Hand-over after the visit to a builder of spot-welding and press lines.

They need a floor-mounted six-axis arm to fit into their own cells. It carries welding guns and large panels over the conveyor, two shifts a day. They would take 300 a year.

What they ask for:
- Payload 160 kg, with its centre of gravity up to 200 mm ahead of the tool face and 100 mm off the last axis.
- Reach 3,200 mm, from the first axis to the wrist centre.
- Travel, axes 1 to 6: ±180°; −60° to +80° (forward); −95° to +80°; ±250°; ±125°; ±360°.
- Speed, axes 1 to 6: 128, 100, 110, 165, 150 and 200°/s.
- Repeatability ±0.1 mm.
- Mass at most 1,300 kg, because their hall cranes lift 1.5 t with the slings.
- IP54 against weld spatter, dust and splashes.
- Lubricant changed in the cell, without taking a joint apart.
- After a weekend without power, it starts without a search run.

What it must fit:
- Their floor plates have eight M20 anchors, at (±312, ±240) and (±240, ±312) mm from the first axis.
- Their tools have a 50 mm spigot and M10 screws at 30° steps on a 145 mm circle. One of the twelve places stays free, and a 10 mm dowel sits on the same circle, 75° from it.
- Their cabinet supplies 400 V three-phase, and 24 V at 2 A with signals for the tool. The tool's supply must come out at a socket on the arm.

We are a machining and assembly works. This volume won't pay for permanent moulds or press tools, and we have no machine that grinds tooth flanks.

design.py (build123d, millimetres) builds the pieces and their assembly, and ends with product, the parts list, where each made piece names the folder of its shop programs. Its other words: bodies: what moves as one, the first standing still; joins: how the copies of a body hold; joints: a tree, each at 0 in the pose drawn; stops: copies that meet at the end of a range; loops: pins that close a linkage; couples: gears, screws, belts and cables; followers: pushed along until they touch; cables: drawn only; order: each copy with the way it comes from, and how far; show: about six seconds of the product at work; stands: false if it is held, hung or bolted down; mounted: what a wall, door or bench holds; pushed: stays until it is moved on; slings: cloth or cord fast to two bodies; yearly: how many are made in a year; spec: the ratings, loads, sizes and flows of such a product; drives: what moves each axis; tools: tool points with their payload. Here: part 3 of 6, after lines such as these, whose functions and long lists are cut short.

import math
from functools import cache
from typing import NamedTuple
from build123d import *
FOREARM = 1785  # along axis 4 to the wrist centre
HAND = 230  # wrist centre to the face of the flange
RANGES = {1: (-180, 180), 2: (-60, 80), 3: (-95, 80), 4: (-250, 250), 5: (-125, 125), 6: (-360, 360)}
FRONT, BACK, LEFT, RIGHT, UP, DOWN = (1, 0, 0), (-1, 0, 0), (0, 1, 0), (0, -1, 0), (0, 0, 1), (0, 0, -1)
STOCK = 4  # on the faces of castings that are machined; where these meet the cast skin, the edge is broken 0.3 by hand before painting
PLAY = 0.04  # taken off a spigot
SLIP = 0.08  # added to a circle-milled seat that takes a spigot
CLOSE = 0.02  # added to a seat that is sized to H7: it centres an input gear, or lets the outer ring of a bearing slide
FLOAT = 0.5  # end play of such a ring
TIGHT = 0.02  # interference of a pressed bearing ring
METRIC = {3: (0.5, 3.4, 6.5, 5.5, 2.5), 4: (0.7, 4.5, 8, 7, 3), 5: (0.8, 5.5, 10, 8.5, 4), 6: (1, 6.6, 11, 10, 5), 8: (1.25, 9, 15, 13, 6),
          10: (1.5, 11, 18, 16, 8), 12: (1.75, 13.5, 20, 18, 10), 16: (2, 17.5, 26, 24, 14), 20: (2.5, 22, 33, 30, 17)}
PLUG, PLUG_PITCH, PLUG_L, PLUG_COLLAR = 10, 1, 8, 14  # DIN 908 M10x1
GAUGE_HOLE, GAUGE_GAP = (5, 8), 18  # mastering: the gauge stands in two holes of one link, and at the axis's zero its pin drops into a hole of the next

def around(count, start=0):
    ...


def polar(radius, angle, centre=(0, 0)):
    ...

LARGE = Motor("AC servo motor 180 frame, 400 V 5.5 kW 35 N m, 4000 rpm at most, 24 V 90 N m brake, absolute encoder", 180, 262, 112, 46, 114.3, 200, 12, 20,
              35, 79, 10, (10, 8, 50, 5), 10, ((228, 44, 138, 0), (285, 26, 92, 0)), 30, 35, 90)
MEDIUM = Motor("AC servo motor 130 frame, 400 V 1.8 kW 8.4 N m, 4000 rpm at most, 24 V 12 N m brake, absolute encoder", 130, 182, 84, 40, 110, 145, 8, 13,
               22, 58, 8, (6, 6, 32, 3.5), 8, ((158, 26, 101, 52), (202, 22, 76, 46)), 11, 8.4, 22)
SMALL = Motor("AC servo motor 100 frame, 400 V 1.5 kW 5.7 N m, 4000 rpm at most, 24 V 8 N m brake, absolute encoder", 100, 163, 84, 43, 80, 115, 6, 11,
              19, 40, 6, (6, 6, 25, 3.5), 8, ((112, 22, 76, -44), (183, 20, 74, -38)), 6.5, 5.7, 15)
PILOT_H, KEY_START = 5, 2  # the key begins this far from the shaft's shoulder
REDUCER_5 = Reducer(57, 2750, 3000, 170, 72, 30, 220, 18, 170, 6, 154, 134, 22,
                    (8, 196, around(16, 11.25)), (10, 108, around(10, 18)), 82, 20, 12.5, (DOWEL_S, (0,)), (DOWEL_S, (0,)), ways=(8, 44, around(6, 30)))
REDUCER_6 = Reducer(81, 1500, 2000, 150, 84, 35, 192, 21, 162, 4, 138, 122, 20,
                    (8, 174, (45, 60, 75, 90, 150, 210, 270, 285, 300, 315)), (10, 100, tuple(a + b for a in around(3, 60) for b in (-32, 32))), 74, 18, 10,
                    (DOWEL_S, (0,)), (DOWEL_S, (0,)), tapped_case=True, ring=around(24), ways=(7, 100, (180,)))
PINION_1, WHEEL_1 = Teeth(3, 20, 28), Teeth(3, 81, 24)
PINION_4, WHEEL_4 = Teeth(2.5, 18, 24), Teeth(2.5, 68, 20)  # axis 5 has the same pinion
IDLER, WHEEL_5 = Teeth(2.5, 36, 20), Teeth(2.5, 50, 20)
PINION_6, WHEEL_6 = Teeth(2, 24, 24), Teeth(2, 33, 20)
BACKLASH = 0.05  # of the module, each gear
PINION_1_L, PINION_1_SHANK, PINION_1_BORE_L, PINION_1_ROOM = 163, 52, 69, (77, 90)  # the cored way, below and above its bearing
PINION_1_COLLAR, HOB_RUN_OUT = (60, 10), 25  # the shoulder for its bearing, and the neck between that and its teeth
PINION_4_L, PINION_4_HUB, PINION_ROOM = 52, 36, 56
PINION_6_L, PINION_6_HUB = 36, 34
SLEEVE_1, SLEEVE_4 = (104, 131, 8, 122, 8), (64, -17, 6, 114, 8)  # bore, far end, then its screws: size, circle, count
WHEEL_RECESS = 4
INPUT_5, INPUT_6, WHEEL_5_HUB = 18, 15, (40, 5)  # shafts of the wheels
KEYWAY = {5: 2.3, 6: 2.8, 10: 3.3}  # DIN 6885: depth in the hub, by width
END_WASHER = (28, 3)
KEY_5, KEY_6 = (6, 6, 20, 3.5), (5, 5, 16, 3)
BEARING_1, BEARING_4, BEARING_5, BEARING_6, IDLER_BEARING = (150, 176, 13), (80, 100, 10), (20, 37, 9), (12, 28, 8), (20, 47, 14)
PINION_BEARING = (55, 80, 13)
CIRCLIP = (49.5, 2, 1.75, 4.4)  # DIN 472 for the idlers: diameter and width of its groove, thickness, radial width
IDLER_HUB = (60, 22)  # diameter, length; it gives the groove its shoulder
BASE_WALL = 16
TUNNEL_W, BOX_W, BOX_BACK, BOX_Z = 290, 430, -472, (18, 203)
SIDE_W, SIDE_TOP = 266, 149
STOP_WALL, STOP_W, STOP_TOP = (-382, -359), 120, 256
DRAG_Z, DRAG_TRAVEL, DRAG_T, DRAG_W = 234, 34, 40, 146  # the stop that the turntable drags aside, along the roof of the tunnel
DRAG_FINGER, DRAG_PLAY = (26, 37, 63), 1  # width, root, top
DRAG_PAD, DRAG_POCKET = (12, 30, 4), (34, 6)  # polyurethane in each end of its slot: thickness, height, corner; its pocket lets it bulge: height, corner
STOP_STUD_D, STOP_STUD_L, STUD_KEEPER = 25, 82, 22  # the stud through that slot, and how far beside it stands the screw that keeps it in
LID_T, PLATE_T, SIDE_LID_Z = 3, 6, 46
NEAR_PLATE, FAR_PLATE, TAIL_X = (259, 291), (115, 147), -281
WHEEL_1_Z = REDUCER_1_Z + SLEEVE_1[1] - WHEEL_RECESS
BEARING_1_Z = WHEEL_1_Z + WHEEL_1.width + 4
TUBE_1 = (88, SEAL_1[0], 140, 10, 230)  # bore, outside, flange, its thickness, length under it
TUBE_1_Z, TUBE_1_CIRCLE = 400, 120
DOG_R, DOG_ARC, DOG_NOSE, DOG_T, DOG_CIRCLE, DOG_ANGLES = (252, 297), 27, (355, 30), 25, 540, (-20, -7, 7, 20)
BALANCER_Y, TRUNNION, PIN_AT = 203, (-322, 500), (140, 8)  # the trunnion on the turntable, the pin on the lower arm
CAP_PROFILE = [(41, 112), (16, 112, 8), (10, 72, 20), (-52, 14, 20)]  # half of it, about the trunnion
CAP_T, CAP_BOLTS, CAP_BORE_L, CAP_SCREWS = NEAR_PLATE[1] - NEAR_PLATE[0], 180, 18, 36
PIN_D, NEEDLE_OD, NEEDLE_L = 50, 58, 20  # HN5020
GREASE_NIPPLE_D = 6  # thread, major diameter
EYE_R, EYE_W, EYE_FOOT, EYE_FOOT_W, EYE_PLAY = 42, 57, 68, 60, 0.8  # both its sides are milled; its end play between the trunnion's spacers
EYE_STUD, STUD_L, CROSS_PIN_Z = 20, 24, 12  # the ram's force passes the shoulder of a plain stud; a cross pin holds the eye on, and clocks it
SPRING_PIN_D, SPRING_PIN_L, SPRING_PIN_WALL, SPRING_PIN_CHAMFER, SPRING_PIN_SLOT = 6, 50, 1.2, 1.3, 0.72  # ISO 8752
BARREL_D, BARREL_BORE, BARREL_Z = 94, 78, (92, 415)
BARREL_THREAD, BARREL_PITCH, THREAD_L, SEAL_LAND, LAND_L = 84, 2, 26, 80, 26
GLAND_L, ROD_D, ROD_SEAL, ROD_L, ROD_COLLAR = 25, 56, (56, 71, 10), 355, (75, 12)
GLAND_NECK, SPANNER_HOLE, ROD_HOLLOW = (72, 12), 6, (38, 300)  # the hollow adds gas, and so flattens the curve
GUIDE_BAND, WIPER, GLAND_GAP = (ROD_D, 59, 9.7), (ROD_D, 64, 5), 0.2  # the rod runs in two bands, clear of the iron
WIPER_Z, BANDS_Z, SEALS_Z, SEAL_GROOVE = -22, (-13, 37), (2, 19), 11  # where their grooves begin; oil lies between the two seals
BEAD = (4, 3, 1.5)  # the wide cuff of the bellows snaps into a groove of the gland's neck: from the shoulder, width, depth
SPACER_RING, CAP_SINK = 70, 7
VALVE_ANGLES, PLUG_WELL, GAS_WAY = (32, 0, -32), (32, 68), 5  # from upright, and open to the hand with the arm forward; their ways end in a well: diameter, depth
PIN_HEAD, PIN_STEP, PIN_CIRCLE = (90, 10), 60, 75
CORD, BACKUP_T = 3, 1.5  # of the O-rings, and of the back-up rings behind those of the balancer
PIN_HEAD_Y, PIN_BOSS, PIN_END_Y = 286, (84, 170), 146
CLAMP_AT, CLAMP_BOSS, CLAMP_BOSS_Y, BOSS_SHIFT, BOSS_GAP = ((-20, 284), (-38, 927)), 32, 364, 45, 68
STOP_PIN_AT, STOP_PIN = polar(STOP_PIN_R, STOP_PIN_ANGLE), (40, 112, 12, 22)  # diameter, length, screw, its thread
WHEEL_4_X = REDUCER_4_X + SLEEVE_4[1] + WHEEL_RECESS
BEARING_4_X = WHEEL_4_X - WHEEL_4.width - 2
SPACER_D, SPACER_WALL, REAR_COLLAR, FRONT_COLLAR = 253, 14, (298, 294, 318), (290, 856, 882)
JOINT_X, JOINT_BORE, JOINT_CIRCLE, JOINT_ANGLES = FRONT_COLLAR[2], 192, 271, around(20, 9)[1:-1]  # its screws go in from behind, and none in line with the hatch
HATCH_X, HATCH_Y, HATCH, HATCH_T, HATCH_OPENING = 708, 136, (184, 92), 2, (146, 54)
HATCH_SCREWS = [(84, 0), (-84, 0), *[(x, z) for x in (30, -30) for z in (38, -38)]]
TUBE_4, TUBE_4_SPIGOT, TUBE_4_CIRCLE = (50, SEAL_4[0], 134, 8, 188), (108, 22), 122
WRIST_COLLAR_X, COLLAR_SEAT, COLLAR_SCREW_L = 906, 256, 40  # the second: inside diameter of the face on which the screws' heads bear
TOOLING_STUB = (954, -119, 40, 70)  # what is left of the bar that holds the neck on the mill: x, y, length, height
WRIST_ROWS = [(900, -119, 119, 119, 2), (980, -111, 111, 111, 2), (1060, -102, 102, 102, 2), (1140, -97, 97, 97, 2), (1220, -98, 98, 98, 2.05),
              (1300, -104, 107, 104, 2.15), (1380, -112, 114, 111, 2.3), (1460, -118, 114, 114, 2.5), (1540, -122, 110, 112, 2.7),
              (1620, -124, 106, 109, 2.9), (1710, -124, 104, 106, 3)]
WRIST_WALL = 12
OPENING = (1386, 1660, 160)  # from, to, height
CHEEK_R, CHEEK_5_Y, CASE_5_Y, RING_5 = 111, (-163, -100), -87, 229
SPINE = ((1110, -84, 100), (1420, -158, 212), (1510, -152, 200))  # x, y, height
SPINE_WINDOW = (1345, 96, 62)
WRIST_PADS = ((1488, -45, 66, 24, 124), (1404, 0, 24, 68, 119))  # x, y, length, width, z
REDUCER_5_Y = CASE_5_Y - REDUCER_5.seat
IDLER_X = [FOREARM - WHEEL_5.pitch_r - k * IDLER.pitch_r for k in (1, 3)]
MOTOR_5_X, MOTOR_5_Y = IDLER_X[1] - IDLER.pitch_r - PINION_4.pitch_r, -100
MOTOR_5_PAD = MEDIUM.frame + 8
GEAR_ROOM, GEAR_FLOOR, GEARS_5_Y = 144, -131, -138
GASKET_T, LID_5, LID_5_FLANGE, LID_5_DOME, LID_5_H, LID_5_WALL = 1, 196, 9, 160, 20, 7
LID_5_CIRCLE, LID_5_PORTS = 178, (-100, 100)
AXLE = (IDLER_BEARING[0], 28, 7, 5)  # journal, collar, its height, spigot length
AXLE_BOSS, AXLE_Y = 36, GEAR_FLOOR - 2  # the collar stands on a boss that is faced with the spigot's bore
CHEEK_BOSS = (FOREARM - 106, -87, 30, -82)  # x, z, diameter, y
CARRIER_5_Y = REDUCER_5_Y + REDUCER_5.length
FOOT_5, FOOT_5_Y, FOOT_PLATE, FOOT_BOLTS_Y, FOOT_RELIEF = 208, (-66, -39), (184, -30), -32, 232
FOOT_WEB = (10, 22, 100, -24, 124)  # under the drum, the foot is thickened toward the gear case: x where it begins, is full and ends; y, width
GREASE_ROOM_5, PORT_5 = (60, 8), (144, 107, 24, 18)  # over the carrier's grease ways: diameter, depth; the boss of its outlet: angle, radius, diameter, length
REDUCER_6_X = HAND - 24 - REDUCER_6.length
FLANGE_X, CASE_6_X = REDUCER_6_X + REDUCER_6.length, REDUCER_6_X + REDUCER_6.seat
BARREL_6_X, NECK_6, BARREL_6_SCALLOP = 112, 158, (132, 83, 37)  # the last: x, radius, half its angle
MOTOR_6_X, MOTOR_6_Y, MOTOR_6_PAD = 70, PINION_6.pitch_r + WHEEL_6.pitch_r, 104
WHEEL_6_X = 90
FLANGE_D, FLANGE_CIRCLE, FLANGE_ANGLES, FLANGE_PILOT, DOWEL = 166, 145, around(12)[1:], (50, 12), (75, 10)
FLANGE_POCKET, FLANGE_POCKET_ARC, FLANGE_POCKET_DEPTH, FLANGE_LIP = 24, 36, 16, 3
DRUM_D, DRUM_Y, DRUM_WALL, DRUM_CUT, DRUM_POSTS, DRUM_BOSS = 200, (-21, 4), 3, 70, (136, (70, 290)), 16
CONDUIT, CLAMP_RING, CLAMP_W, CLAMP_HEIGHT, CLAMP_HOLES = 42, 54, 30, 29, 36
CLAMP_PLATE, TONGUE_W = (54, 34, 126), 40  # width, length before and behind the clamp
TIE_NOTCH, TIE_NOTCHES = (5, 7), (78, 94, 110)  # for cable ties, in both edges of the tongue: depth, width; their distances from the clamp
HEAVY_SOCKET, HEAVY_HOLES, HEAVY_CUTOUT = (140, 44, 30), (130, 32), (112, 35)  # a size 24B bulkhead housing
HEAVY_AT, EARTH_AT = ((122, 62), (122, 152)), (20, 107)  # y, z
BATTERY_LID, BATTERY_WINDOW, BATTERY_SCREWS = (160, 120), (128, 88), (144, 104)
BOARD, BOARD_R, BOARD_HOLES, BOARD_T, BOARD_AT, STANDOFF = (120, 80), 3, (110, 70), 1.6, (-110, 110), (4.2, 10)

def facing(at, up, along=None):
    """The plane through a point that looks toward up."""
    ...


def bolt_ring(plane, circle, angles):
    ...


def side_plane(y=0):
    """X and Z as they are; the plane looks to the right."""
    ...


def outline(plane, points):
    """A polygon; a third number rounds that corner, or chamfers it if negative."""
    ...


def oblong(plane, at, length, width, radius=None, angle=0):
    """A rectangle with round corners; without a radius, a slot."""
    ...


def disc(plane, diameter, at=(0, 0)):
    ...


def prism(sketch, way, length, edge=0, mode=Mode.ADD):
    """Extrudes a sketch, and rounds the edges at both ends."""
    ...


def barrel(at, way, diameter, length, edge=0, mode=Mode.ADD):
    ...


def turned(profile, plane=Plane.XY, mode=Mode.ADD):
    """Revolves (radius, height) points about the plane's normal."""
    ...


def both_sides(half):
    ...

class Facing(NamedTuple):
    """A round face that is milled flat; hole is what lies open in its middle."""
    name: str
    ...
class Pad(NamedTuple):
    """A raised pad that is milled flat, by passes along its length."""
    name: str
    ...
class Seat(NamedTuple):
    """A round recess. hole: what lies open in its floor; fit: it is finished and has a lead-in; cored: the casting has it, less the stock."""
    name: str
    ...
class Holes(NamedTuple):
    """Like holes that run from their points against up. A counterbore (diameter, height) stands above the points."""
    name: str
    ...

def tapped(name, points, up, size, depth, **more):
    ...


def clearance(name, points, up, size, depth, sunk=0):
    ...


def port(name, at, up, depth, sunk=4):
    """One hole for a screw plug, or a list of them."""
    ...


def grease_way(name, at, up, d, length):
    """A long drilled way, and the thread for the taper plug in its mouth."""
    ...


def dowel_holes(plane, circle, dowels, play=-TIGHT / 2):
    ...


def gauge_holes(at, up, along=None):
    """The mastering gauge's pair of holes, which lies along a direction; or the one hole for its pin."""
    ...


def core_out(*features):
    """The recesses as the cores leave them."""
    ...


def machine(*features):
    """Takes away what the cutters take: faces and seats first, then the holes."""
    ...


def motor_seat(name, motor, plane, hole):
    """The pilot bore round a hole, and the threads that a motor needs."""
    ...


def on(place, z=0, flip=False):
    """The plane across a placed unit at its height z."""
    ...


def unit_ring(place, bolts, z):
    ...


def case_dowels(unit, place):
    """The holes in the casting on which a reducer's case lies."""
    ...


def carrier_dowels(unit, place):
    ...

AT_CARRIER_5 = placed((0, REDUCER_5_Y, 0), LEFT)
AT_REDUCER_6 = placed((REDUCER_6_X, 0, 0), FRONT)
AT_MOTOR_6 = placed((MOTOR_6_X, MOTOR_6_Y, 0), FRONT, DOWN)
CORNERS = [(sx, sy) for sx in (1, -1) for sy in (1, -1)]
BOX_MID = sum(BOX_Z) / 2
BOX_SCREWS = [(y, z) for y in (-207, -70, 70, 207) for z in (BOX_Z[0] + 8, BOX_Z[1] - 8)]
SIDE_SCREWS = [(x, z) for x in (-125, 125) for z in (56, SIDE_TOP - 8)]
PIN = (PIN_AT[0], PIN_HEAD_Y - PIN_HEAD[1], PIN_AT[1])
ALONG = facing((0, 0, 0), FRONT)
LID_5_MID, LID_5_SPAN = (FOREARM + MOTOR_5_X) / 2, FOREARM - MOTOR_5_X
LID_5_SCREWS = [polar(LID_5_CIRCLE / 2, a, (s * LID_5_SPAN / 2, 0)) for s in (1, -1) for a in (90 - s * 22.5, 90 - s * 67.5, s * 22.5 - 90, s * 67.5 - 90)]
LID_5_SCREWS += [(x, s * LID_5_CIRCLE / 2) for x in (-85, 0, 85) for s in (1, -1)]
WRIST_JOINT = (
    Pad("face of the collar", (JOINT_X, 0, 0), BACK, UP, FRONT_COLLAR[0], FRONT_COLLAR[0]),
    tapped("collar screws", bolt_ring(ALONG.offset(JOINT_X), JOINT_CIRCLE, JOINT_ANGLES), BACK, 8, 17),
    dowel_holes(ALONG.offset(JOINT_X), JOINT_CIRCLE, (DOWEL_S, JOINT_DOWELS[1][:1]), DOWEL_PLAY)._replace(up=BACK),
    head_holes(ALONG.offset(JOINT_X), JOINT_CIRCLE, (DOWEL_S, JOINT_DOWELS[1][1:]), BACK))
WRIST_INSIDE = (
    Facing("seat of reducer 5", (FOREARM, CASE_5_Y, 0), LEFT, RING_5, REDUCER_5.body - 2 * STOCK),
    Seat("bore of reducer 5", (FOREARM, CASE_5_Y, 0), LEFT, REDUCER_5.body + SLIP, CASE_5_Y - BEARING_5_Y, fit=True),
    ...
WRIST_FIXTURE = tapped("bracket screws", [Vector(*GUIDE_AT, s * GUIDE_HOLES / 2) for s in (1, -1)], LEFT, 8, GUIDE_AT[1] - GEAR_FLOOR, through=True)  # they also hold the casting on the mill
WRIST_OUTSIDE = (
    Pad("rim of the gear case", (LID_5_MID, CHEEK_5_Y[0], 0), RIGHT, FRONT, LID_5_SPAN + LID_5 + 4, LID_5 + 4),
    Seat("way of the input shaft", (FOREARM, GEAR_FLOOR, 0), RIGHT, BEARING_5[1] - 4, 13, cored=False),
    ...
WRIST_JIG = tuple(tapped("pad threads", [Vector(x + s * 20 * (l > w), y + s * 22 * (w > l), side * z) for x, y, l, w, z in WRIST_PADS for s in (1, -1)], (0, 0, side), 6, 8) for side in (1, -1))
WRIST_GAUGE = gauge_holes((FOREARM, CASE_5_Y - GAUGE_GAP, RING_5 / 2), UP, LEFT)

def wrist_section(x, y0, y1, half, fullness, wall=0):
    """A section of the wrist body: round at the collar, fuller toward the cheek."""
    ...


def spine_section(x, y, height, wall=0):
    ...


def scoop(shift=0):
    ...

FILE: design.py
@cache
def cast_wrist_body():
    x0, x1, height = OPENING
    with BuildPart() as room:
        loft([wrist_section(*row, WRIST_WALL) for row in WRIST_ROWS])
        loft([spine_section(*row, WRIST_WALL) for row in SPINE[:2]])
        extrude(scoop(WRIST_WALL), amount=300, dir=UP, mode=Mode.SUBTRACT)
        prism(outline(Plane.XY.offset(-150), [(1405, -170), (1405, -116), (1430, MOTOR_5_Y + STOCK), (1740, MOTOR_5_Y + STOCK), (1740, -170)]), UP, 300, mode=Mode.SUBTRACT)
        prism(oblong(Plane.YZ.offset(1635), (0, 0), 300, 300, 0), FRONT, 100, mode=Mode.SUBTRACT)
        prism(oblong(Plane.YZ.offset(890), (0, 0), 300, 300, 0), FRONT, 40, mode=Mode.SUBTRACT)
        turned([(0, JOINT_X - 20), (86, JOINT_X - 20), (86, WRIST_COLLAR_X), (98, 932), (0, 932)], ALONG)
        prism(oblong(side_plane(MOTOR_5_Y + STOCK), ((x0 + x1) / 2, 0), x1 - x0, height), LEFT, 250)
    with BuildPart() as wrist:
        loft([wrist_section(*row) for row in WRIST_ROWS])
        extrude(scoop(), amount=300, dir=UP, mode=Mode.SUBTRACT)
        fillet([e for e in wrist.edges(Select.LAST) if e.geom_type == GeomType.BSPLINE and e.length > 200], 7)
        turned([(0, JOINT_X - STOCK), (FRONT_COLLAR[0] / 2, JOINT_X - STOCK), (FRONT_COLLAR[0] / 2, WRIST_COLLAR_X, 1.5), (123, WRIST_COLLAR_X, 6), (114, WRIST_COLLAR_X + 12), (0, WRIST_COLLAR_X + 12)], ALONG)
        # the cheek, which is the gear case of axis 5, and the spine that runs back from it
        with BuildPart():
            extrude(oblong(side_plane(CHEEK_5_Y[0] + 3), (LID_5_MID, 0), LID_5_SPAN + 2 * CHEEK_R, 2 * CHEEK_R), amount=CHEEK_5_Y[1] - CHEEK_5_Y[0] - 3, dir=LEFT)
            fillet(faces().sort_by(Axis.Y)[0].edges(), 9)
        prism(oblong(side_plane(CHEEK_5_Y[0] - STOCK), (LID_5_MID, 0), LID_5_SPAN + LID_5 + 4, LID_5 + 4), LEFT, 12)
        barrel((FOREARM, CHEEK_5_Y[1] - 26, 0), LEFT, RING_5, CASE_5_Y - CHEEK_5_Y[1] + 26 + STOCK, 3)
        loft([spine_section(*row) for row in SPINE], ruled=True)
        barrel((CHEEK_BOSS[0], CHEEK_BOSS[3], CHEEK_BOSS[1]), RIGHT, CHEEK_BOSS[2], 30, 5)
        for x, y, length, width, z in WRIST_PADS:
            prism(oblong(Plane.XY.offset(-z), (x, y), length, width, 8), UP, 2 * z, 2)
        prism(oblong(side_plane(TOOLING_STUB[1]), (TOOLING_STUB[0], 0), *TOOLING_STUB[2:], 8), LEFT, 16)
        add(room.part, mode=Mode.SUBTRACT)
        prism(oblong(side_plane(-170), (SPINE_WINDOW[0], 0), *SPINE_WINDOW[1:]), LEFT, 100, mode=Mode.SUBTRACT)
        prism(oblong(side_plane(GEAR_FLOOR), (LID_5_MID, 0), LID_5_SPAN + GEAR_ROOM, GEAR_ROOM), RIGHT, 50, mode=Mode.SUBTRACT)
        for x in IDLER_X:
            barrel((x, GEAR_FLOOR, 0), RIGHT, AXLE_BOSS, GEAR_FLOOR - AXLE_Y + STOCK)
        for angle in (RANGES[5][0], RANGES[5][1]):  # hollows for the axis 6 housing at the ends of its swing
            way = Vector(polar(1, angle)[0], 0, polar(1, angle)[1])
            barrel(Vector(FOREARM, 0, 0) + way * 117, way, REDUCER_6.flange + 7, 130, mode=Mode.SUBTRACT)
        core_out(*WRIST_INSIDE)
    return wrist.part


def make_wrist_body():
    with BuildPart() as wrist:
        add(cast_wrist_body())
        prism(oblong(side_plane(MOTOR_5_Y), (MOTOR_5_X, 0), MOTOR_5_PAD, MOTOR_5_PAD, 20), LEFT, STOCK + 1, mode=Mode.SUBTRACT)
        machine(*WRIST_JOINT, *WRIST_INSIDE, *WRIST_OUTSIDE, *WRIST_JIG, WRIST_FIXTURE, WRIST_GAUGE)
    return wrist.part


# the cover of the gear case: its joint face is z = 0, the dome looks to +z
LID_FACE = (Pad("joint face", (0, 0, 0), DOWN, FRONT, LID_5_SPAN + LID_5, LID_5),)
LID_HOLES = (clearance("screw holes", [Vector(x, z, LID_5_FLANGE - 2) for x, z in LID_5_SCREWS], UP, 6, LID_5_FLANGE - 2, 3),
             port("grease inlet of axis 5, and vent of its gear case", [(x, 0, LID_5_H - 2) for x in LID_5_PORTS], UP, LID_5_WALL + 4, 3))


@cache
def cast_gear_cover():
    with BuildPart() as cover:
        with BuildSketch(Plane.XY.offset(-STOCK)):
            SlotOverall(LID_5_SPAN + LID_5, LID_5)
        extrude(amount=LID_5_FLANGE + STOCK, taper=1.5)
        with BuildSketch(Plane.XY.offset(LID_5_FLANGE)):
            SlotOverall(LID_5_SPAN + LID_5_DOME, LID_5_DOME)
        extrude(amount=LID_5_H - LID_5_FLANGE, taper=5)
        fillet(cover.faces().sort_by(Axis.Z)[-1].edges(), 8)
        with BuildPart(mode=Mode.SUBTRACT):
            with BuildSketch(Plane.XY.offset(-STOCK)):
                SlotOverall(LID_5_SPAN + GEAR_ROOM + 2, GEAR_ROOM + 2)
            extrude(amount=LID_5_H - LID_5_WALL + STOCK, taper=3)
            fillet(faces().sort_by(Axis.Z)[-1].edges(), 4)
        with BuildSketch(Plane.XY.offset(LID_5_H - LID_5_WALL)):
            with Locations(*[(x, 0) for x in LID_5_PORTS]):
                Circle(13)
        extrude(amount=-5, taper=10)
    return cover.part


def make_gear_cover():
    with BuildPart() as cover:
        add(cast_gear_cover())
        machine(*LID_FACE, *LID_HOLES)
    return cover.part


# ================================================================ tilt housing
TILT_FOOT = (
    Seat("room for the case of reducer 5", (0, -REDUCER_6.flange / 2, 0), RIGHT, FOOT_RELIEF, REDUCER_6.flange / 2 + FOOT_5_Y[0], REDUCER_5.body - 2),
    Seat("skirt", (0, FOOT_5_Y[0], 0), RIGHT, REDUCER_5.body + 6, CARRIER_5_Y - 4 - FOOT_5_Y[0], 40),
    Seat("seat on carrier 5", (0, CARRIER_5_Y - 4, 0), RIGHT, REDUCER_5.carrier + SLIP, 4, fit=True, cored=False),
    Seat("grease room", (0, CARRIER_5_Y, 0), RIGHT, *GREASE_ROOM_5, cored=False),
    carrier_dowels(REDUCER_5, AT_CARRIER_5))
TILT_FRONT = (
    Facing("seat of reducer 6", (CASE_6_X, 0, 0), FRONT, REDUCER_6.flange, REDUCER_6.body - 2 * STOCK),
    Seat("bore of reducer 6", (CASE_6_X, 0, 0), FRONT, REDUCER_6.body + SLIP, REDUCER_6.seat + 1, 2 * WHEEL_6.tip_r, fit=True),
    Seat("gear room", (REDUCER_6_X - 1, 0, 0), FRONT, 2 * WHEEL_6.tip_r + 8, REDUCER_6_X - WHEEL_6_X + 1),
    Seat("bearing seat", (WHEEL_6_X - 2, 0, 0), FRONT, BEARING_6[1] + CLOSE / 2, BEARING_6[2] + FLOAT, fit=True, cored=False),
    Seat("relief", (WHEEL_6_X - 2 - BEARING_6[2] - FLOAT, 0, 0), FRONT, BEARING_6[1] - 4, 1, cored=False),
    case_dowels(REDUCER_6, AT_REDUCER_6))
TILT_REAR = (
    Pad("pad of motor 6", (MOTOR_6_X, MOTOR_6_Y, 0), BACK, UP, MOTOR_6_PAD, MOTOR_6_PAD),
    Seat("pinion bore", (MOTOR_6_X, MOTOR_6_Y, 0), BACK, PINION_ROOM, REDUCER_6_X - MOTOR_6_X, cored=False),
    *motor_seat("motor 6", SMALL, on(AT_MOTOR_6, flip=True), PINION_ROOM))
DRUM_SCREWS = bolt_ring(facing((0, DRUM_Y[0], 0), LEFT), *DRUM_POSTS)
TILT_TOP = (
    clearance("carrier bolts", unit_ring(AT_CARRIER_5, REDUCER_5.out_bolts, FOOT_BOLTS_Y - REDUCER_5_Y), LEFT, 10, FOOT_BOLTS_Y - CARRIER_5_Y, FOOT_WEB[3] - FOOT_BOLTS_Y + 2),
    tapped("drum screws", DRUM_SCREWS, LEFT, 6, 11, sink=(DRUM_BOSS + 2, STOCK + 1)),
    tapped("pad threads", [Vector(MOTOR_6_X + 10, MOTOR_6_Y + MOTOR_6_PAD / 2, z) for z in (-32, -16, 16, 32)], LEFT, 5, 7),
    port("grease inlet of axis 6", (98, MOTOR_6_Y + MOTOR_6_PAD / 2 - 4, 0), LEFT, 22, 5))
PORT_5_WAY, PORT_5_Y = Vector(polar(1, PORT_5[0])[0], 0, polar(1, PORT_5[0])[1]), (CARRIER_5_Y + FOOT_PLATE[1]) / 2
TILT_OUTLET = grease_way("grease outlet of axis 5", Vector(0, PORT_5_Y, 0) + PORT_5_WAY * PORT_5[1], PORT_5_WAY, 7, PORT_5[1] - GREASE_ROOM_5[0] / 2 + 2)
TILT_SCREWS = clearance("case screws", unit_ring(AT_REDUCER_6, REDUCER_6.case_bolts, BARREL_6_X + 2 - REDUCER_6_X), BACK, REDUCER_6.case_bolts[0], CASE_6_X - BARREL_6_X - 2)._replace(sink=(16, 3))
GAUGE_6_ANGLE = 165
GAUGE_6_WAY = Vector(0, *polar(1, GAUGE_6_ANGLE))
TILT_GAUGES = (gauge_holes((0, sum(FOOT_5_Y) / 2, FOOT_5 / 2), UP), gauge_holes(Vector(CASE_6_X - GAUGE_GAP, 0, 0) + GAUGE_6_WAY * REDUCER_6.flange / 2, GAUGE_6_WAY, FRONT))


@cache
def cast_tilt_housing():
    pad, edge = MOTOR_6_PAD, MOTOR_6_Y + MOTOR_6_PAD / 2
    with BuildPart() as housing:
        turned([(0, 94), (NECK_6 / 2 - 8, 94, 6), (NECK_6 / 2, BARREL_6_X), (REDUCER_6.flange / 2, BARREL_6_X, 2.5), (REDUCER_6.flange / 2, CASE_6_X + STOCK), (0, CASE_6_X + STOCK)], ALONG)
        x, radius, angle = BARREL_6_SCALLOP  # between the screws' lugs the barrel is cut back to a thin flange
        revolve(outline(Plane.XY.rotated((-angle, 0, 0)), [(BARREL_6_X - 1, radius), (x, radius, 5), (x, REDUCER_6.flange), (BARREL_6_X - 1, REDUCER_6.flange)]), Axis.X, 2 * angle, mode=Mode.SUBTRACT)
        # the gear case flares from the barrel to the motor's pad, with ribs
        loft([oblong(Plane.YZ.offset(x), ((y1 - 50) / 2, 0), y1 + 50, high, r) for x, y1, high, r in ((MOTOR_6_X + 3, edge - 6, pad - 6, 14), (BARREL_6_SCALLOP[0] + 1, 90, pad - 14, 40))])
        prism(oblong(Plane.YZ.offset(MOTOR_6_X - STOCK), (MOTOR_6_Y, 0), pad, pad, 6), FRONT, 20)
        barrel((98, 70, 0), LEFT, 28, edge - 71, 2)
        for z in (-38, 30):
            prism(outline(Plane.XY.offset(z), [(80, 70), (80, edge - 2), (90, edge - 2), (BARREL_6_X + 10, 80), (BARREL_6_X + 10, 70)]), UP, 8)
        # the foot on the carrier of axis 5
        turned([(0, FOOT_5_Y[0] - STOCK), (FOOT_5 / 2, FOOT_5_Y[0] - STOCK), (FOOT_5 / 2, FOOT_5_Y[1], 2), (FOOT_PLATE[0] / 2, FOOT_5_Y[1]), (FOOT_PLATE[0] / 2, FOOT_PLATE[1], 3), (0, FOOT_PLATE[1])], facing((0, 0, 0), LEFT))
        prism(outline(side_plane(FOOT_5_Y[0] + 2), both_sides([(MOTOR_6_X - 4, 78, 6), (BARREL_6_X + 20, 66)])), LEFT, 36, 3)
        start, full, end, y, width = FOOT_WEB
        prism(outline(Plane.XY.offset(-width / 2), [(start, FOOT_5_Y[1]), (start, FOOT_PLATE[1]), (full, y), (end, y), (end, FOOT_5_Y[1])]), UP, width)
        barrel(TILT_OUTLET[1].points[0], -PORT_5_WAY, *PORT_5[2:], 2)
        for p in DRUM_SCREWS:
            barrel((p.X, FOOT_PLATE[1], p.Z), LEFT, DRUM_BOSS, DRUM_Y[0] + STOCK - FOOT_PLATE[1])
        core_out(*TILT_FOOT, *TILT_FRONT)
    return housing.part


def make_tilt_housing():
    with BuildPart() as housing:
        add(cast_tilt_housing())
        machine(*TILT_FOOT, *TILT_FRONT, *TILT_REAR, *TILT_TOP, TILT_SCREWS, *TILT_GAUGES)
        machine(*TILT_OUTLET)
    return housing.part


# ================================================================ gears
def toothed(teeth, z):
    """Cuts involute teeth from height z upward. A tooth points along +x."""
    pressure = math.radians(20)
    base, root = teeth.pitch_r * math.cos(pressure), teeth.pitch_r - 1.25 * teeth.module
    at_base = (math.pi / 2 + BACKLASH) / teeth.count - math.tan(pressure) + pressure

    def half(radius):
        roll = math.acos(min(base / radius, 1))
        return math.degrees(at_base + math.tan(roll) - roll)

    start, out = max(base, root), teeth.tip_r + 0.5
    radii = [start + (out - start) * f for f in (0, 0.1, 0.3, 0.6, 1)]
    with BuildSketch(mode=Mode.PRIVATE) as gap:
        with BuildLine():
            for s in (1, -1):
                Spline(*[polar(r, s * half(r)) for r in radii])
                if base > root:
                    Line(polar(root, s * half(base)), polar(base, s * half(base)))
            for r in (root, out):
                ThreePointArc(*[polar(r, s * half(r)) for s in (-1, 0, 1)])
        make_face()
    with BuildPart(mode=Mode.PRIVATE) as space:
        extrude(gap.sketch, amount=teeth.width + 0.2, dir=UP)
    add([Pos(0, 0, z - 0.1) * Rot(0, 0, a) * space.part for a in around(teeth.count, 180 / teeth.count)], mode=Mode.SUBTRACT)


def keyway_top(bore, key):
    return bore / 2 + KEYWAY[key[0]]


def keyway(bore, key, length):
    """The keyway of a hub, toward +x, from z = 0 upward."""
    top = keyway_top(bore, key)
    prism(oblong(Plane.XY, (top / 2, 0), top, key[0] + PLAY, 0), UP, length, mode=Mode.SUBTRACT)


def pinion_profile(teeth, length, hub, bore):
    r, tip = (bore + PLAY / 2) / 2, teeth.tip_r
    return [(r, 0, -0.5), (hub / 2, 0, -0.5), (hub / 2, length - teeth.width), (tip, length - teeth.width), (tip, length), (r, length, -0.5)]


def wheel_profile(teeth, sleeve, bearing, shoulder):
    """A centre wheel: a recess for the reducer's sleeve at z = 0, a spigot for the bearing at the far end."""
    bore, recess, top = sleeve[0] / 2, (sleeve[3] + 2 * sleeve[2] + 2 + PLAY) / 2, teeth.width + shoulder
    collar, journal = int(bearing[0] + 0.31 * (bearing[1] - bearing[0])) / 2, (bearing[0] + TIGHT) / 2
    return [(bore, WHEEL_RECESS, -0.5), (recess, WHEEL_RECESS), (recess, 0, -0.5), (teeth.tip_r, 0), (teeth.tip_r, teeth.width), (collar, teeth.width), (collar, top),
            (journal, top), (journal, top + bearing[2] - 0.5, -1), (bore, top + bearing[2] - 0.5, -0.5)]


PINION_1_KEYWAY, PINION_1_HEAD = KEY_START + LARGE.key[2] + 0.5, PINION_1_L - 12
PINION_1_TEETH, PINION_1_JOURNAL = PINION_1_L - PINION_1.width, (PINION_BEARING[0] + TIGHT / 2) / 2
PINION_1_NECK = PINION_1_TEETH - HOB_RUN_OUT
PINION_1_SHOULDER = PINION_1_NECK - PINION_1_COLLAR[1]
PINION_1_PROFILE = [
    ((LARGE.shaft + PLAY / 2) / 2, 0, -1), (PINION_1_SHANK / 2, 0, -1), (PINION_1_SHANK / 2, PINION_1_SHOULDER - PINION_BEARING[2] - 5), (PINION_1_JOURNAL, PINION_1_SHOULDER - PINION_BEARING[2] - 1),
    (PINION_1_JOURNAL, PINION_1_SHOULDER), (PINION_1_COLLAR[0] / 2, PINION_1_SHOULDER), (PINION_1_COLLAR[0] / 2, PINION_1_NECK), (PINION_1_SHANK / 2, PINION_1_NECK), (PINION_1_SHANK / 2, PINION_1_TEETH),
    (PINION_1.tip_r, PINION_1_TEETH), (PINION_1.tip_r, PINION_1_L), (9, PINION_1_L, -0.5), (9, PINION_1_HEAD),
    (5.5, PINION_1_HEAD), (5.5, PINION_1_BORE_L + 3), ((LARGE.shaft + PLAY / 2) / 2, PINION_1_BORE_L + 3)]
CHIP_GROOVE = (keyway_top(LARGE.shaft, LARGE.key) + 0.7, PINION_1_KEYWAY, PINION_1_KEYWAY + 5)  # where the slotting tool runs out
PINION_4_PROFILE = pinion_profile(PINION_4, PINION_4_L, PINION_4_HUB, MEDIUM.shaft)
PINION_6_PROFILE = pinion_profile(PINION_6, PINION_6_L, PINION_6_HUB, SMALL.shaft)
WHEEL_5_L = WHEEL_5.width + WHEEL_5_HUB[1]
WHEEL_5_PROFILE = pinion_profile(WHEEL_5, WHEEL_5_L, WHEEL_5_HUB[0], INPUT_5)
WHEEL_6_PROFILE = [((INPUT_6 - PLAY / 2) / 2, 0, -0.5), (WHEEL_6.tip_r, 0), (WHEEL_6.tip_r, WHEEL_6.width), ((INPUT_6 - PLAY / 2) / 2, WHEEL_6.width, -0.5)]
WHEEL_1_PROFILE = wheel_profile(WHEEL_1, SLEEVE_1, BEARING_1, BEARING_1_Z - WHEEL_1_Z - WHEEL_1.width)
WHEEL_4_PROFILE = wheel_profile(WHEEL_4, SLEEVE_4, BEARING_4, WHEEL_4_X - WHEEL_4.width - BEARING_4_X)
WHEEL_1_HOLES = clearance("sleeve screws", bolt_ring(Plane.XY.offset(WHEEL_RECESS + 14), SLEEVE_1[3], around(SLEEVE_1[4])), UP, SLEEVE_1[2], 14, 24)
WHEEL_4_HOLES = clearance("sleeve screws", bolt_ring(Plane.XY.offset(WHEEL_RECESS + 9), SLEEVE_4[3], around(SLEEVE_4[4])), UP, SLEEVE_4[2], 9, 8)
IDLER_LIP, IDLER_SEAT = 2, IDLER_BEARING[1] - TIGHT
CIRCLIP_Z = IDLER_LIP + IDLER_BEARING[2]
IDLER_PROFILE = [(IDLER_BEARING[1] / 2 - 3, 0), (IDLER.tip_r, 0), (IDLER.tip_r, IDLER.width), (IDLER_HUB[0] / 2, IDLER.width), (IDLER_HUB[0] / 2, IDLER_HUB[1], -0.5), (IDLER_SEAT / 2, IDLER_HUB[1], -0.5),
                 (IDLER_SEAT / 2, CIRCLIP_Z + CIRCLIP[1]), (CIRCLIP[0] / 2, CIRCLIP_Z + CIRCLIP[1]), (CIRCLIP[0] / 2, CIRCLIP_Z), (IDLER_SEAT / 2, CIRCLIP_Z),
                 (IDLER_SEAT / 2, IDLER_LIP), (IDLER_BEARING[1] / 2 - 3, IDLER_LIP)]


def make_base_pinion():
    radius, low, high = CHIP_GROOVE
    with BuildPart() as pinion:
        turned(PINION_1_PROFILE)
        barrel((0, 0, low), UP, 2 * radius, high - low, mode=Mode.SUBTRACT)
        keyway(LARGE.shaft, LARGE.key, high)
        toothed(PINION_1, PINION_1_L - PINION_1.width)
    return pinion.part


def keyed_gear(profile, teeth, length, bore, key):
    with BuildPart() as gear:
        turned(profile)
        keyway(bore, key, length)
        toothed(teeth, length - teeth.width)
    return gear.part


def make_wrist_pinion():
    return keyed_gear(PINION_4_PROFILE, PINION_4, PINION_4_L, MEDIUM.shaft, MEDIUM.key)


def make_flange_pinion():
    return keyed_gear(PINION_6_PROFILE, PINION_6, PINION_6_L, SMALL.shaft, SMALL.key)


def make_tilt_wheel():
    return keyed_gear(WHEEL_5_PROFILE, WHEEL_5, WHEEL_5_L, INPUT_5, KEY_5)


def make_flange_wheel():
    return keyed_gear(WHEEL_6_PROFILE, WHEEL_6, WHEEL_6.width, INPUT_6, KEY_6)


def plain_gear(profile, teeth, *holes):
    with BuildPart() as gear:
        turned(profile)
        machine(*holes)
        toothed(teeth, 0)
    return gear.part


def make_base_wheel():
    return plain_gear(WHEEL_1_PROFILE, WHEEL_1, WHEEL_1_HOLES)


def make_roll_wheel():
    return plain_gear(WHEEL_4_PROFILE, WHEEL_4, WHEEL_4_HOLES)


def make_idler():
    return plain_gear(IDLER_PROFILE, IDLER)


# ================================================================ turned pieces
def turned_piece(profile, *features):
    with BuildPart() as piece:
        turned(profile)
        machine(*features)
    return piece.part


def ring_profile(bore, outside, length, edge=0.5):
    return [(bore / 2, 0, -edge), (outside / 2, 0, -edge), (outside / 2, length, -edge), (bore / 2, length, -edge)]


def groove(radius, z, backup=0):
    """The groove of an O-ring in an outside diameter, about height z; a back-up ring lies below it."""
    floor, low, high = round(radius) - GROOVE_DEPTH, z - GROOVE_W / 2 - backup, z + GROOVE_W / 2
    return [(radius, low), (floor, low), (floor, high), (radius, high)]


def tube_profile(tube, spigot=None):
    """A cable tube: its flange stands on z = 0, and the tube hangs below, from a wider spigot if it has one."""
    bore, outside, flange, thick, length = tube
    r, seat = (outside - PLAY) / 2, ((spigot[0] if spigot else outside) - PLAY) / 2
    step = [(r, -spigot[1]), (seat, -spigot[1], -1)] if spigot else []
    return [(bore / 2, -length, -1.5), (r - 2, -length), (r, -length + 6), *step, *groove(seat, -TUBE_RING), (seat, 0), (flange / 2, 0, -0.5), (flange / 2, thick, -1), (bore / 2, thick, -3)]


def stud(z):
    """The stud for a balancer eye, from its tip to the shoulder at z."""
    r = (EYE_STUD - PLAY) / 2
    return [(0, z - STUD_L), (r, z - STUD_L, -1.5), (r, z)]


def cross_hole(shoulder):
    return Holes("hole of the cross pin", [Vector(0, EYE_STUD / 2, shoulder - CROSS_PIN_Z)], LEFT, SPRING_PIN_D, EYE_STUD, through=True)


GROOVE_DEPTH, GROOVE_W, TUBE_RING = 2.5, 4, 13
AXLE_TOP, AXLE_JOURNAL = AXLE[2] + IDLER_BEARING[2] - 0.2, AXLE[0] + TIGHT / 2
AXLE_PROFILE = [(4.5, 0.5 - AXLE[3]), ((AXLE[0] - PLAY) / 2, 0.5 - AXLE[3], -0.5), ((AXLE[0] - PLAY) / 2, 0), (AXLE[1] / 2, 0), (AXLE[1] / 2, AXLE[2]), (AXLE_JOURNAL / 2, AXLE[2]), (AXLE_JOURNAL / 2, AXLE_TOP, -0.5), (4.5, AXLE_TOP)]
TUBE_1_PROFILE, TUBE_4_PROFILE = tube_profile(TUBE_1), tube_profile(TUBE_4, TUBE_4_SPIGOT)
TUBE_1_HOLES = clearance("screw holes", bolt_ring(Plane.XY.offset(TUBE_1[3]), TUBE_1_CIRCLE, around(4, 10)), UP, 6, TUBE_1[3])
TUBE_4_HOLES = clearance("screw holes", bolt_ring(Plane.XY.offset(TUBE_4[3]), TUBE_4_CIRCLE, around(4)), UP, 5, TUBE_4[3])
STOP_PIN_SEAT = 81  # of its screw
STOP_PIN_PROFILE = [(6.75, 0, -0.5), (STOP_PIN[0] / 2 - 2 * PLAY, 0, -1.5), (STOP_PIN[0] / 2 - 2 * PLAY, STOP_PIN[1], -1.5), (10, STOP_PIN[1], -0.5), (10, STOP_PIN_SEAT), (6.75, STOP_PIN_SEAT)]
STUD_PROFILE = [(0, 0), (STOP_STUD_D / 2 - PLAY, 0, -0.5), (STOP_STUD_D / 2 - PLAY, STOP_STUD_L + FLOAT, -1.5), (0, STOP_STUD_L + FLOAT)]  # its chamfer stops on the cone of its hole
STUD_THREAD = tapped("puller thread", [Vector(0, 0, 0)], DOWN, 8, 12)

# the flange lies on the carrier at z = 0
FLANGE_T = HAND - FLANGE_X
FLANGE_PROFILE = [(0, 0), ((REDUCER_6.carrier + PLAY) / 2, 0), ((REDUCER_6.carrier + PLAY) / 2, -FLANGE_LIP, -0.5), (FLANGE_D / 2, -FLANGE_LIP, -0.5), (FLANGE_D / 2, FLANGE_T, -1),
                  (FLANGE_PILOT[0] / 2, FLANGE_T, -1), (FLANGE_PILOT[0] / 2, FLANGE_T - FLANGE_PILOT[1]), (0, FLANGE_T - FLANGE_PILOT[1])]
FLANGE_FLOOR, FLANGE_POCKET_ANGLES, FLANGE_FLAT, FLANGE_MARK = FLANGE_T - FLANGE_POCKET_DEPTH, around(3, 60), 1.5, 17
FLANGE_HOLES = (
    clearance("carrier bolts", bolt_ring(Plane.XY.offset(FLANGE_FLOOR), *REDUCER_6.out_bolts[1:]), UP, 10, FLANGE_FLOOR),
    tapped("tool screws", bolt_ring(Plane.XY.offset(FLANGE_T), FLANGE_CIRCLE, FLANGE_ANGLES), UP, 10, 16),
    Holes("dowel hole", bolt_ring(Plane.XY.offset(FLANGE_T), FLANGE_CIRCLE, DOWEL[:1]), UP, DOWEL[1], 14, ream=True))
FLANGE_PORT = Holes("grease outlet of axis 6", bolt_ring(Plane.XY.offset(FLANGE_FLOOR), *REDUCER_6.ways[1:]), UP, PLUG, FLANGE_FLOOR, PLUG_PITCH, True)  # in a pocket's floor
FLANGE_DOWEL = dowel_holes(Plane.XY, REDUCER_6.out_bolts[1], REDUCER_6.out_dowels)._replace(up=DOWN)
FLANGE_GAUGE = gauge_holes((*polar(FLANGE_D / 2, GAUGE_6_ANGLE), FLANGE_T / 2), (*polar(1, GAUGE_6_ANGLE), 0))


def make_idler_axle():
    return turned_piece(AXLE_PROFILE)


def make_base_cable_tube():
    return turned_piece(TUBE_1_PROFILE, TUBE_1_HOLES)


def make_roll_cable_tube():
    return turned_piece(TUBE_4_PROFILE, TUBE_4_HOLES)


def make_stop_pin():
    return turned_piece(STOP_PIN_PROFILE)


def make_stop_stud():
    return turned_piece(STUD_PROFILE, STUD_THREAD)


def flange_pocket(angle, width):
    with BuildSketch(Plane.XY.offset(FLANGE_FLOOR)) as pocket:
        with BuildLine(mode=Mode.PRIVATE) as arc:
            CenterArc((0, 0), REDUCER_6.out_bolts[1] / 2, angle - FLANGE_POCKET_ARC, 2 * FLANGE_POCKET_ARC)
        SlotArc(arc.wire(), width)
    return pocket.sketch


def make_tool_flange():
    with BuildPart() as flange:
        turned(FLANGE_PROFILE)
        for angle in FLANGE_POCKET_ANGLES:
            prism(flange_pocket(angle, FLANGE_POCKET), UP, FLANGE_POCKET_DEPTH, mode=Mode.SUBTRACT)
        prism(oblong(Plane.XY.offset(FLANGE_T), (FLANGE_D / 2, 0), 2 * FLANGE_FLAT, 60, 0), DOWN, FLANGE_MARK, mode=Mode.SUBTRACT)  # flat for the zero mark
        machine(*FLANGE_HOLES, FLANGE_PORT, FLANGE_DOWEL, FLANGE_GAUGE)
    return flange.part


# ================================================================ balancer: a nitrogen ram that pushes the arm toward 11 degrees behind upright
BARREL_L, PLUG_FLANGE, SPIGOT_L = BARREL_Z[1] - BARREL_Z[0], BARREL_Z[0] - EYE_FOOT, THREAD_L + LAND_L
BARREL_MOUTH = [(BARREL_THREAD / 2, 0), (BARREL_THREAD / 2, THREAD_L), (BARREL_THREAD / 2 + 0.3, THREAD_L), (BARREL_THREAD / 2 + 0.3, THREAD_L + 4),
                (SEAL_LAND / 2, THREAD_L + 4, -1.2), (SEAL_LAND / 2, SPIGOT_L + 2), (BARREL_BORE / 2, SPIGOT_L + 2)]
BARREL_PROFILE = [(BARREL_D / 2, 0, -1), (BARREL_D / 2, BARREL_L, -1), *[(p[0], BARREL_L - p[1], *p[2:]) for p in BARREL_MOUTH], *BARREL_MOUTH[::-1]]
VALVE_PORTS = [port("port", (*polar(BARREL_D / 2 - 1.5, a), -PLUG_FLANGE / 2), (*polar(1, a), 0), PLUG_L, 2.5)._replace(through=False) for a in VALVE_ANGLES]
GAS_WAYS = [Holes("gas way", hole.points, hole.up, GAS_WAY, (BARREL_D - PLUG_WELL[0]) / 2, through=True) for hole in VALVE_PORTS]
# plug and gland butt on the barrel at z = 0 and reach into it along +z
SPIGOT_RING = SPIGOT_L - 10
SPIGOT = [(BARREL_D / 2, 0, -0.5), (BARREL_THREAD / 2 - 1.5, 0), (BARREL_THREAD / 2 - 1.5, 4), (BARREL_THREAD / 2, 4), (BARREL_THREAD / 2, THREAD_L - 2, -1.2),
          ((SEAL_LAND - 2 * PLAY) / 2, THREAD_L - 2), *groove((SEAL_LAND - 2 * PLAY) / 2, SPIGOT_RING, BACKUP_T), ((SEAL_LAND - 2 * PLAY) / 2, SPIGOT_L, -1)]
WELL_FLOOR = SPIGOT_L - PLUG_WELL[1]
PLUG_PROFILE = [*stud(-PLUG_FLANGE), (BARREL_D / 2, -PLUG_FLANGE, -2), *SPIGOT, (PLUG_WELL[0] / 2, SPIGOT_L), (PLUG_WELL[0] / 2, WELL_FLOOR), (0, WELL_FLOOR)]
GLAND_BORE, GLAND_SHOULDER = ROD_D / 2 + GLAND_GAP, GLAND_NECK[1] - GLAND_L

CUFF = [(GLAND_NECK[0] / 2 - deep * BEAD[2], z) for deep, z in ((0, 0), (0, BEAD[0]), (1, BEAD[0]), (1, BEAD[0] + BEAD[1]), (0, BEAD[0] + BEAD[1]))]
GLAND_GROOVES = sorted([(WIPER_Z, WIPER_Z + WIPER[2], WIPER[1] / 2, "wiper"), *[(z, z + GUIDE_BAND[2], GUIDE_BAND[1] / 2, "guide band") for z in BANDS_Z],
                        *[(z, z + SEAL_GROOVE, ROD_SEAL[1] / 2, "rod seal") for z in SEALS_Z]])
GLAND_PROFILE = [(GLAND_BORE, -GLAND_L, -1), (GLAND_NECK[0] / 2, -GLAND_L, -1), *[(r, GLAND_SHOULDER - z) for r, z in CUFF[::-1]], (BARREL_D / 2, GLAND_SHOULDER, -1), *SPIGOT, (GLAND_BORE, SPIGOT_L, -1),
                 *[p for low, high, r, _ in GLAND_GROOVES[::-1] for p in ((GLAND_BORE, high), (r, high), (r, low), (GLAND_BORE, low))]]
SPANNER_HOLES = [Holes("hook spanner", [Vector(0, s * BARREL_D / 2, -6)], (0, s, 0), SPANNER_HOLE, 6) for s in (1, -1)]
RAM_PROFILE = [*stud(0), (ROD_D / 2 - 2, 0), (ROD_D / 2, 6), (ROD_D / 2, ROD_L - ROD_COLLAR[1]), (ROD_COLLAR[0] / 2, ROD_L - ROD_COLLAR[1]), (ROD_COLLAR[0] / 2, ROD_L, -1),
               (ROD_HOLLOW[0] / 2, ROD_L), (ROD_HOLLOW[0] / 2, ROD_L - ROD_HOLLOW[1]), (0, ROD_L - ROD_HOLLOW[1])]
TRUNNION_L = NEAR_PLATE[0] - FAR_PLATE[1] + 2 * CAP_BORE_L - 0.2
TRUNNION_PROFILE = [(0, 0), ((PIN_D - PLAY / 4) / 2, 0, -1.5), ((PIN_D - PLAY / 4) / 2, TRUNNION_L, -1.5), (0, TRUNNION_L)]
TRUNNION_HOLES = [tapped("locking screws", [Vector(s * CAP_SCREWS / 2, 0, z) for s in (1, -1)], way, 6, 15) for z, way in ((0, DOWN), (TRUNNION_L, UP))]
SPACER_L = (TRUNNION_L - 2 * CAP_BORE_L - EYE_W - EYE_PLAY) / 2
SPACER_PROFILE = ring_profile(PIN_D + 0.3, SPACER_RING, SPACER_L)
PIN_STEP_L, PIN_L = PIN[1] - BALANCER_Y - EYE_W / 2 - 1, PIN[1] - PIN_END_Y
PIN_PROFILE = [(0, -PIN_L), ((PIN_D - PLAY / 2) / 2, -PIN_L, -2), ((PIN_D - PLAY / 2) / 2, -PIN_STEP_L), ((PIN_STEP - PLAY) / 2, -PIN_STEP_L, -1), ((PIN_STEP - PLAY) / 2, 0),
               (PIN_HEAD[0] / 2, 0, -0.5), (PIN_HEAD[0] / 2, PIN_HEAD[1], -1), (0, PIN_HEAD[1])]
PIN_HOLES = clearance("screw holes", bolt_ring(Plane.XY.offset(3.5), PIN_CIRCLE, around(3, 30)), UP, 6, 3.5, 7)
PIN_PULLER = tapped("puller thread", [Vector(0, 0, PIN_HEAD[1])], UP, 12, 20)
# the eye turns about z, and its foot looks to +x
EYE_BORE = Seat("bearing bore", (0, 0, EYE_W / 2), UP, NEEDLE_OD - TIGHT, EYE_W, NEEDLE_OD, fit=True)
EYE_SOCKET = Seat("socket of the stud", (EYE_FOOT, 0, 0), FRONT, EYE_STUD, STUD_L + 1, fit=True, cored=False)
EYE_PIN_HOLE = Holes("hole of the cross pin", [Vector(EYE_FOOT - CROSS_PIN_Z, 0, EYE_W / 2)], UP, SPRING_PIN_D, EYE_W, through=True)
EYE_NIPPLE = tapped("nipple thread", [Vector(0, 1 - EYE_R, 0)], RIGHT, GREASE_NIPPLE_D, EYE_R - NEEDLE_OD / 2, through=True, sink=(10, 2))
# the cap's inner face is z = 0, the trunnion is its origin, its seat looks to +x
CAP_BORE = Seat("trunnion bore", (0, 0, 0), DOWN, PIN_D + PLAY / 2, CAP_BORE_L, fit=True)
CAP_FACE_HOLES = (clearance("locking screws", [Vector(0, s * CAP_SCREWS / 2, CAP_T - CAP_SINK) for s in (1, -1)], UP, 6, CAP_T - CAP_SINK - CAP_BORE_L, CAP_SINK + 1),
                  tapped("jacking thread", [Vector(0, 0, CAP_T)], UP, 6, CAP_T - CAP_BORE_L, through=True))
CAP_BOLT_HOLES = clearance("cap bolts", [Vector(CAP_PROFILE[0][0] - 11, s * CAP_BOLTS / 2, CAP_T / 2) for s in (1, -1)], BACK, 16, 11, 26)


def make_balancer_barrel():
    return turned_piece(BARREL_PROFILE)


def make_balancer_plug():
    with BuildPart() as end:
        turned(PLUG_PROFILE)
        machine(*VALVE_PORTS, cross_hole(-PLUG_FLANGE), *SPANNER_HOLES)
        machine(*GAS_WAYS)
    return end.part


def make_balancer_gland():
    return turned_piece(GLAND_PROFILE, *SPANNER_HOLES)


def make_balancer_ram():
    return turned_piece(RAM_PROFILE, cross_hole(0))


def make_trunnion_pin():
    return turned_piece(TRUNNION_PROFILE, *TRUNNION_HOLES)


def make_trunnion_spacer():
    return turned_piece(SPACER_PROFILE)


def make_front_pin():
    return turned_piece(PIN_PROFILE, PIN_HOLES, PIN_PULLER)


def eye_outline(stock=0):
    with BuildSketch() as sketch:
        with BuildLine():
            bow = ThreePointArc(polar(EYE_R, 80), (-EYE_R, 0), polar(EYE_R, -80))
            Polyline(bow @ 1, (EYE_FOOT + stock, -EYE_FOOT_W / 2), (EYE_FOOT + stock, EYE_FOOT_W / 2), bow @ 0)
        make_face()
    return sketch.sketch


def make_balancer_eye():
    with BuildPart() as eye:
        extrude(eye_outline(), amount=EYE_W / 2, both=True)
        machine(EYE_BORE, EYE_BORE._replace(at=(0, 0, -EYE_W / 2), up=DOWN, depth=8), EYE_SOCKET, EYE_PIN_HOLE, EYE_NIPPLE)
    return eye.part


def cap_outline(stock=0):
    seat, half = CAP_PROFILE[0]
    return outline(Plane.XY, both_sides([(seat + stock, half), *CAP_PROFILE[1:]]))


def make_trunnion_cap():
    with BuildPart() as cap:
        extrude(cap_outline(), amount=CAP_T, dir=UP)
        machine(CAP_BORE, *CAP_FACE_HOLES, CAP_BOLT_HOLES)
    return cap.part


# ================================================================ plates, gaskets and brackets
def plate(sketch, thickness, *holes):
    with BuildPart() as piece:
        extrude(sketch, amount=thickness, dir=UP)
        machine(*holes)
    return piece.part


def pierced(shape, size, points, *windows):
    """A flat with clearance holes for screws of that size."""
    with BuildSketch() as flat:
        add(shape)
        with Locations(*points):
            Circle(METRIC[size][1] / 2, mode=Mode.SUBTRACT)
        for window in windows:
            add(window, mode=Mode.SUBTRACT)
    return flat.sketch


def pattern(size, at=(0, 0)):
    return [(at[0] + sx * size[0] / 2, at[1] + sy * size[1] / 2) for sx, sy in CORNERS]


def washer_flat():
    return pierced(disc(Plane.XY, END_WASHER[0]), 8, [(0, 0)])


def hatch_flat(*windows):
    return pierced(oblong(Plane.XY, (0, 0), *HATCH), 5, HATCH_SCREWS, *windows)


def hatch_gasket_flat():
    return hatch_flat(oblong(Plane.XY, (0, 0), *HATCH_OPENING))


def box_flat(*windows):
    """The connector plate as seen from inside the box: x runs to the robot's left, y up from the floor."""
    return pierced(oblong(Plane.XY, (0, BOX_MID), BOX_W, BOX_Z[1] - BOX_Z[0], 5), 6, BOX_SCREWS, *windows)


def box_gasket_flat():
    return box_flat(oblong(Plane.XY, (0, BOX_MID), BOX_W - 2 * BASE_WALL, BOX_Z[1] - BOX_Z[0] - 2 * BASE_WALL, 12))


def connector_flat():
    return box_flat(*[oblong(Plane.XY, at, *HEAVY_CUTOUT, 2) for at in HEAVY_AT], oblong(Plane.XY, BOARD_AT, *BATTERY_WINDOW, 4))


def battery_flat(*windows):
    return pierced(oblong(Plane.XY, (0, 0), *BATTERY_LID, 5), 5, pattern(BATTERY_SCREWS), *windows)


def battery_gasket_flat():
    return battery_flat(oblong(Plane.XY, (0, 0), *BATTERY_WINDOW, 4))


def side_flat(*windows):
    return pierced(oblong(Plane.XY, (0, (SIDE_LID_Z + SIDE_TOP) / 2), SIDE_W, SIDE_TOP - SIDE_LID_Z, 5), 6, SIDE_SCREWS, *windows)


def side_gasket_flat():
    return side_flat(oblong(Plane.XY, (0, (SIDE_LID_Z + SIDE_TOP) / 2), SIDE_W - 2 * BASE_WALL, SIDE_TOP - SIDE_LID_Z - 2 * BASE_WALL, 10))


def gear_gasket_flat():
    return pierced(oblong(Plane.XY, (0, 0), LID_5_SPAN + LID_5, LID_5), 6, LID_5_SCREWS, oblong(Plane.XY, (0, 0), LID_5_SPAN + GEAR_ROOM + 4, GEAR_ROOM + 4))


def clamp_plate_flat():
    """The clamp stands at the origin, the conduit runs along y."""
    width, before, behind = CLAMP_PLATE
    ear = BOSS_GAP / 2 + 13
    half = [(width / 2, -before, 6), (width / 2, BOSS_SHIFT - 15, 4), (ear, BOSS_SHIFT - 15, 6), (ear, BOSS_SHIFT + 15, 6), (TONGUE_W / 2, BOSS_SHIFT + 15, 4), (TONGUE_W / 2, behind, 4)]
    shape = pierced(outline(Plane.XY, [*half, *[(-p[0], *p[1:]) for p in half[::-1]]]), 8, [(s * BOSS_GAP / 2, BOSS_SHIFT) for s in (1, -1)])
    notches = [oblong(Plane.XY, (s * TONGUE_W / 2, y), 2 * TIE_NOTCH[0], TIE_NOTCH[1], 2) for y in TIE_NOTCHES for s in (1, -1)]
    return pierced(shape, 6, [(s * CLAMP_HOLES / 2, 0) for s in (1, -1)], *notches)


def dog_flat():
    (inner, outer), (reach, width) = DOG_R, DOG_NOSE
    root = math.degrees(math.asin((width / 2 + 8) / outer))
    with BuildSketch() as flat:
        with BuildLine():
            ThreePointArc(*[polar(inner, a) for a in (-DOG_ARC, 0, DOG_ARC)])
            for s in (1, -1):
                Line(polar(inner, s * DOG_ARC), polar(outer, s * DOG_ARC))
                ThreePointArc(*[polar(outer, s * a) for a in (DOG_ARC, (DOG_ARC + root) / 2, root)])
                Polyline(polar(outer, s * root), (outer + 20, s * width / 2), (reach, s * width / 2))
            Line((reach, width / 2), (reach, -width / 2))
        make_face()
    return flat.sketch


DRAG_PAD_X, DRAG_SLOT = DRAG_TRAVEL + STOP_STUD_D / 2 + DRAG_PAD[0] / 2, STOP_STUD_D + 2 * DRAG_PLAY


def drag_stop_blank():
    """The stud is at the origin. The lower edge lies on the tunnel's roof, which keeps the stop from tipping."""
    finger, root, top = DRAG_FINGER
    half = [(DRAG_W / 2, BOX_Z[1] - DRAG_Z + 0.1, 2), (DRAG_W / 2, STOP_TOP - DRAG_Z, 5), (finger / 2, root, 4), (finger / 2, top, 3)]
    return outline(Plane.XY, [*half, *[(-p[0], *p[1:]) for p in half[::-1]]])


def drag_slot():
    with BuildSketch() as slot:
        Rectangle(2 * (DRAG_PAD_X - 1), DRAG_SLOT)
        with Locations((DRAG_PAD_X - 1, 0), (1 - DRAG_PAD_X, 0)):
            RectangleRounded(DRAG_PAD[0] + 2, *DRAG_POCKET)
    return slot.sketch


DOG_HOLES = clearance("screw holes", bolt_ring(Plane.XY.offset(DOG_T), DOG_CIRCLE, DOG_ANGLES), UP, 12, DOG_T)
PLATE_HOLES = (tapped("socket screws", [Vector(*p, PLATE_T) for at in HEAVY_AT for p in pattern(HEAVY_HOLES, at)], UP, 4, PLATE_T, through=True),
               tapped("earth screw", [Vector(*EARTH_AT, PLATE_T)], UP, 5, PLATE_T, through=True),
               tapped("lid screws", [Vector(*p, PLATE_T) for p in pattern(BATTERY_SCREWS, BOARD_AT)], UP, 5, PLATE_T, through=True))
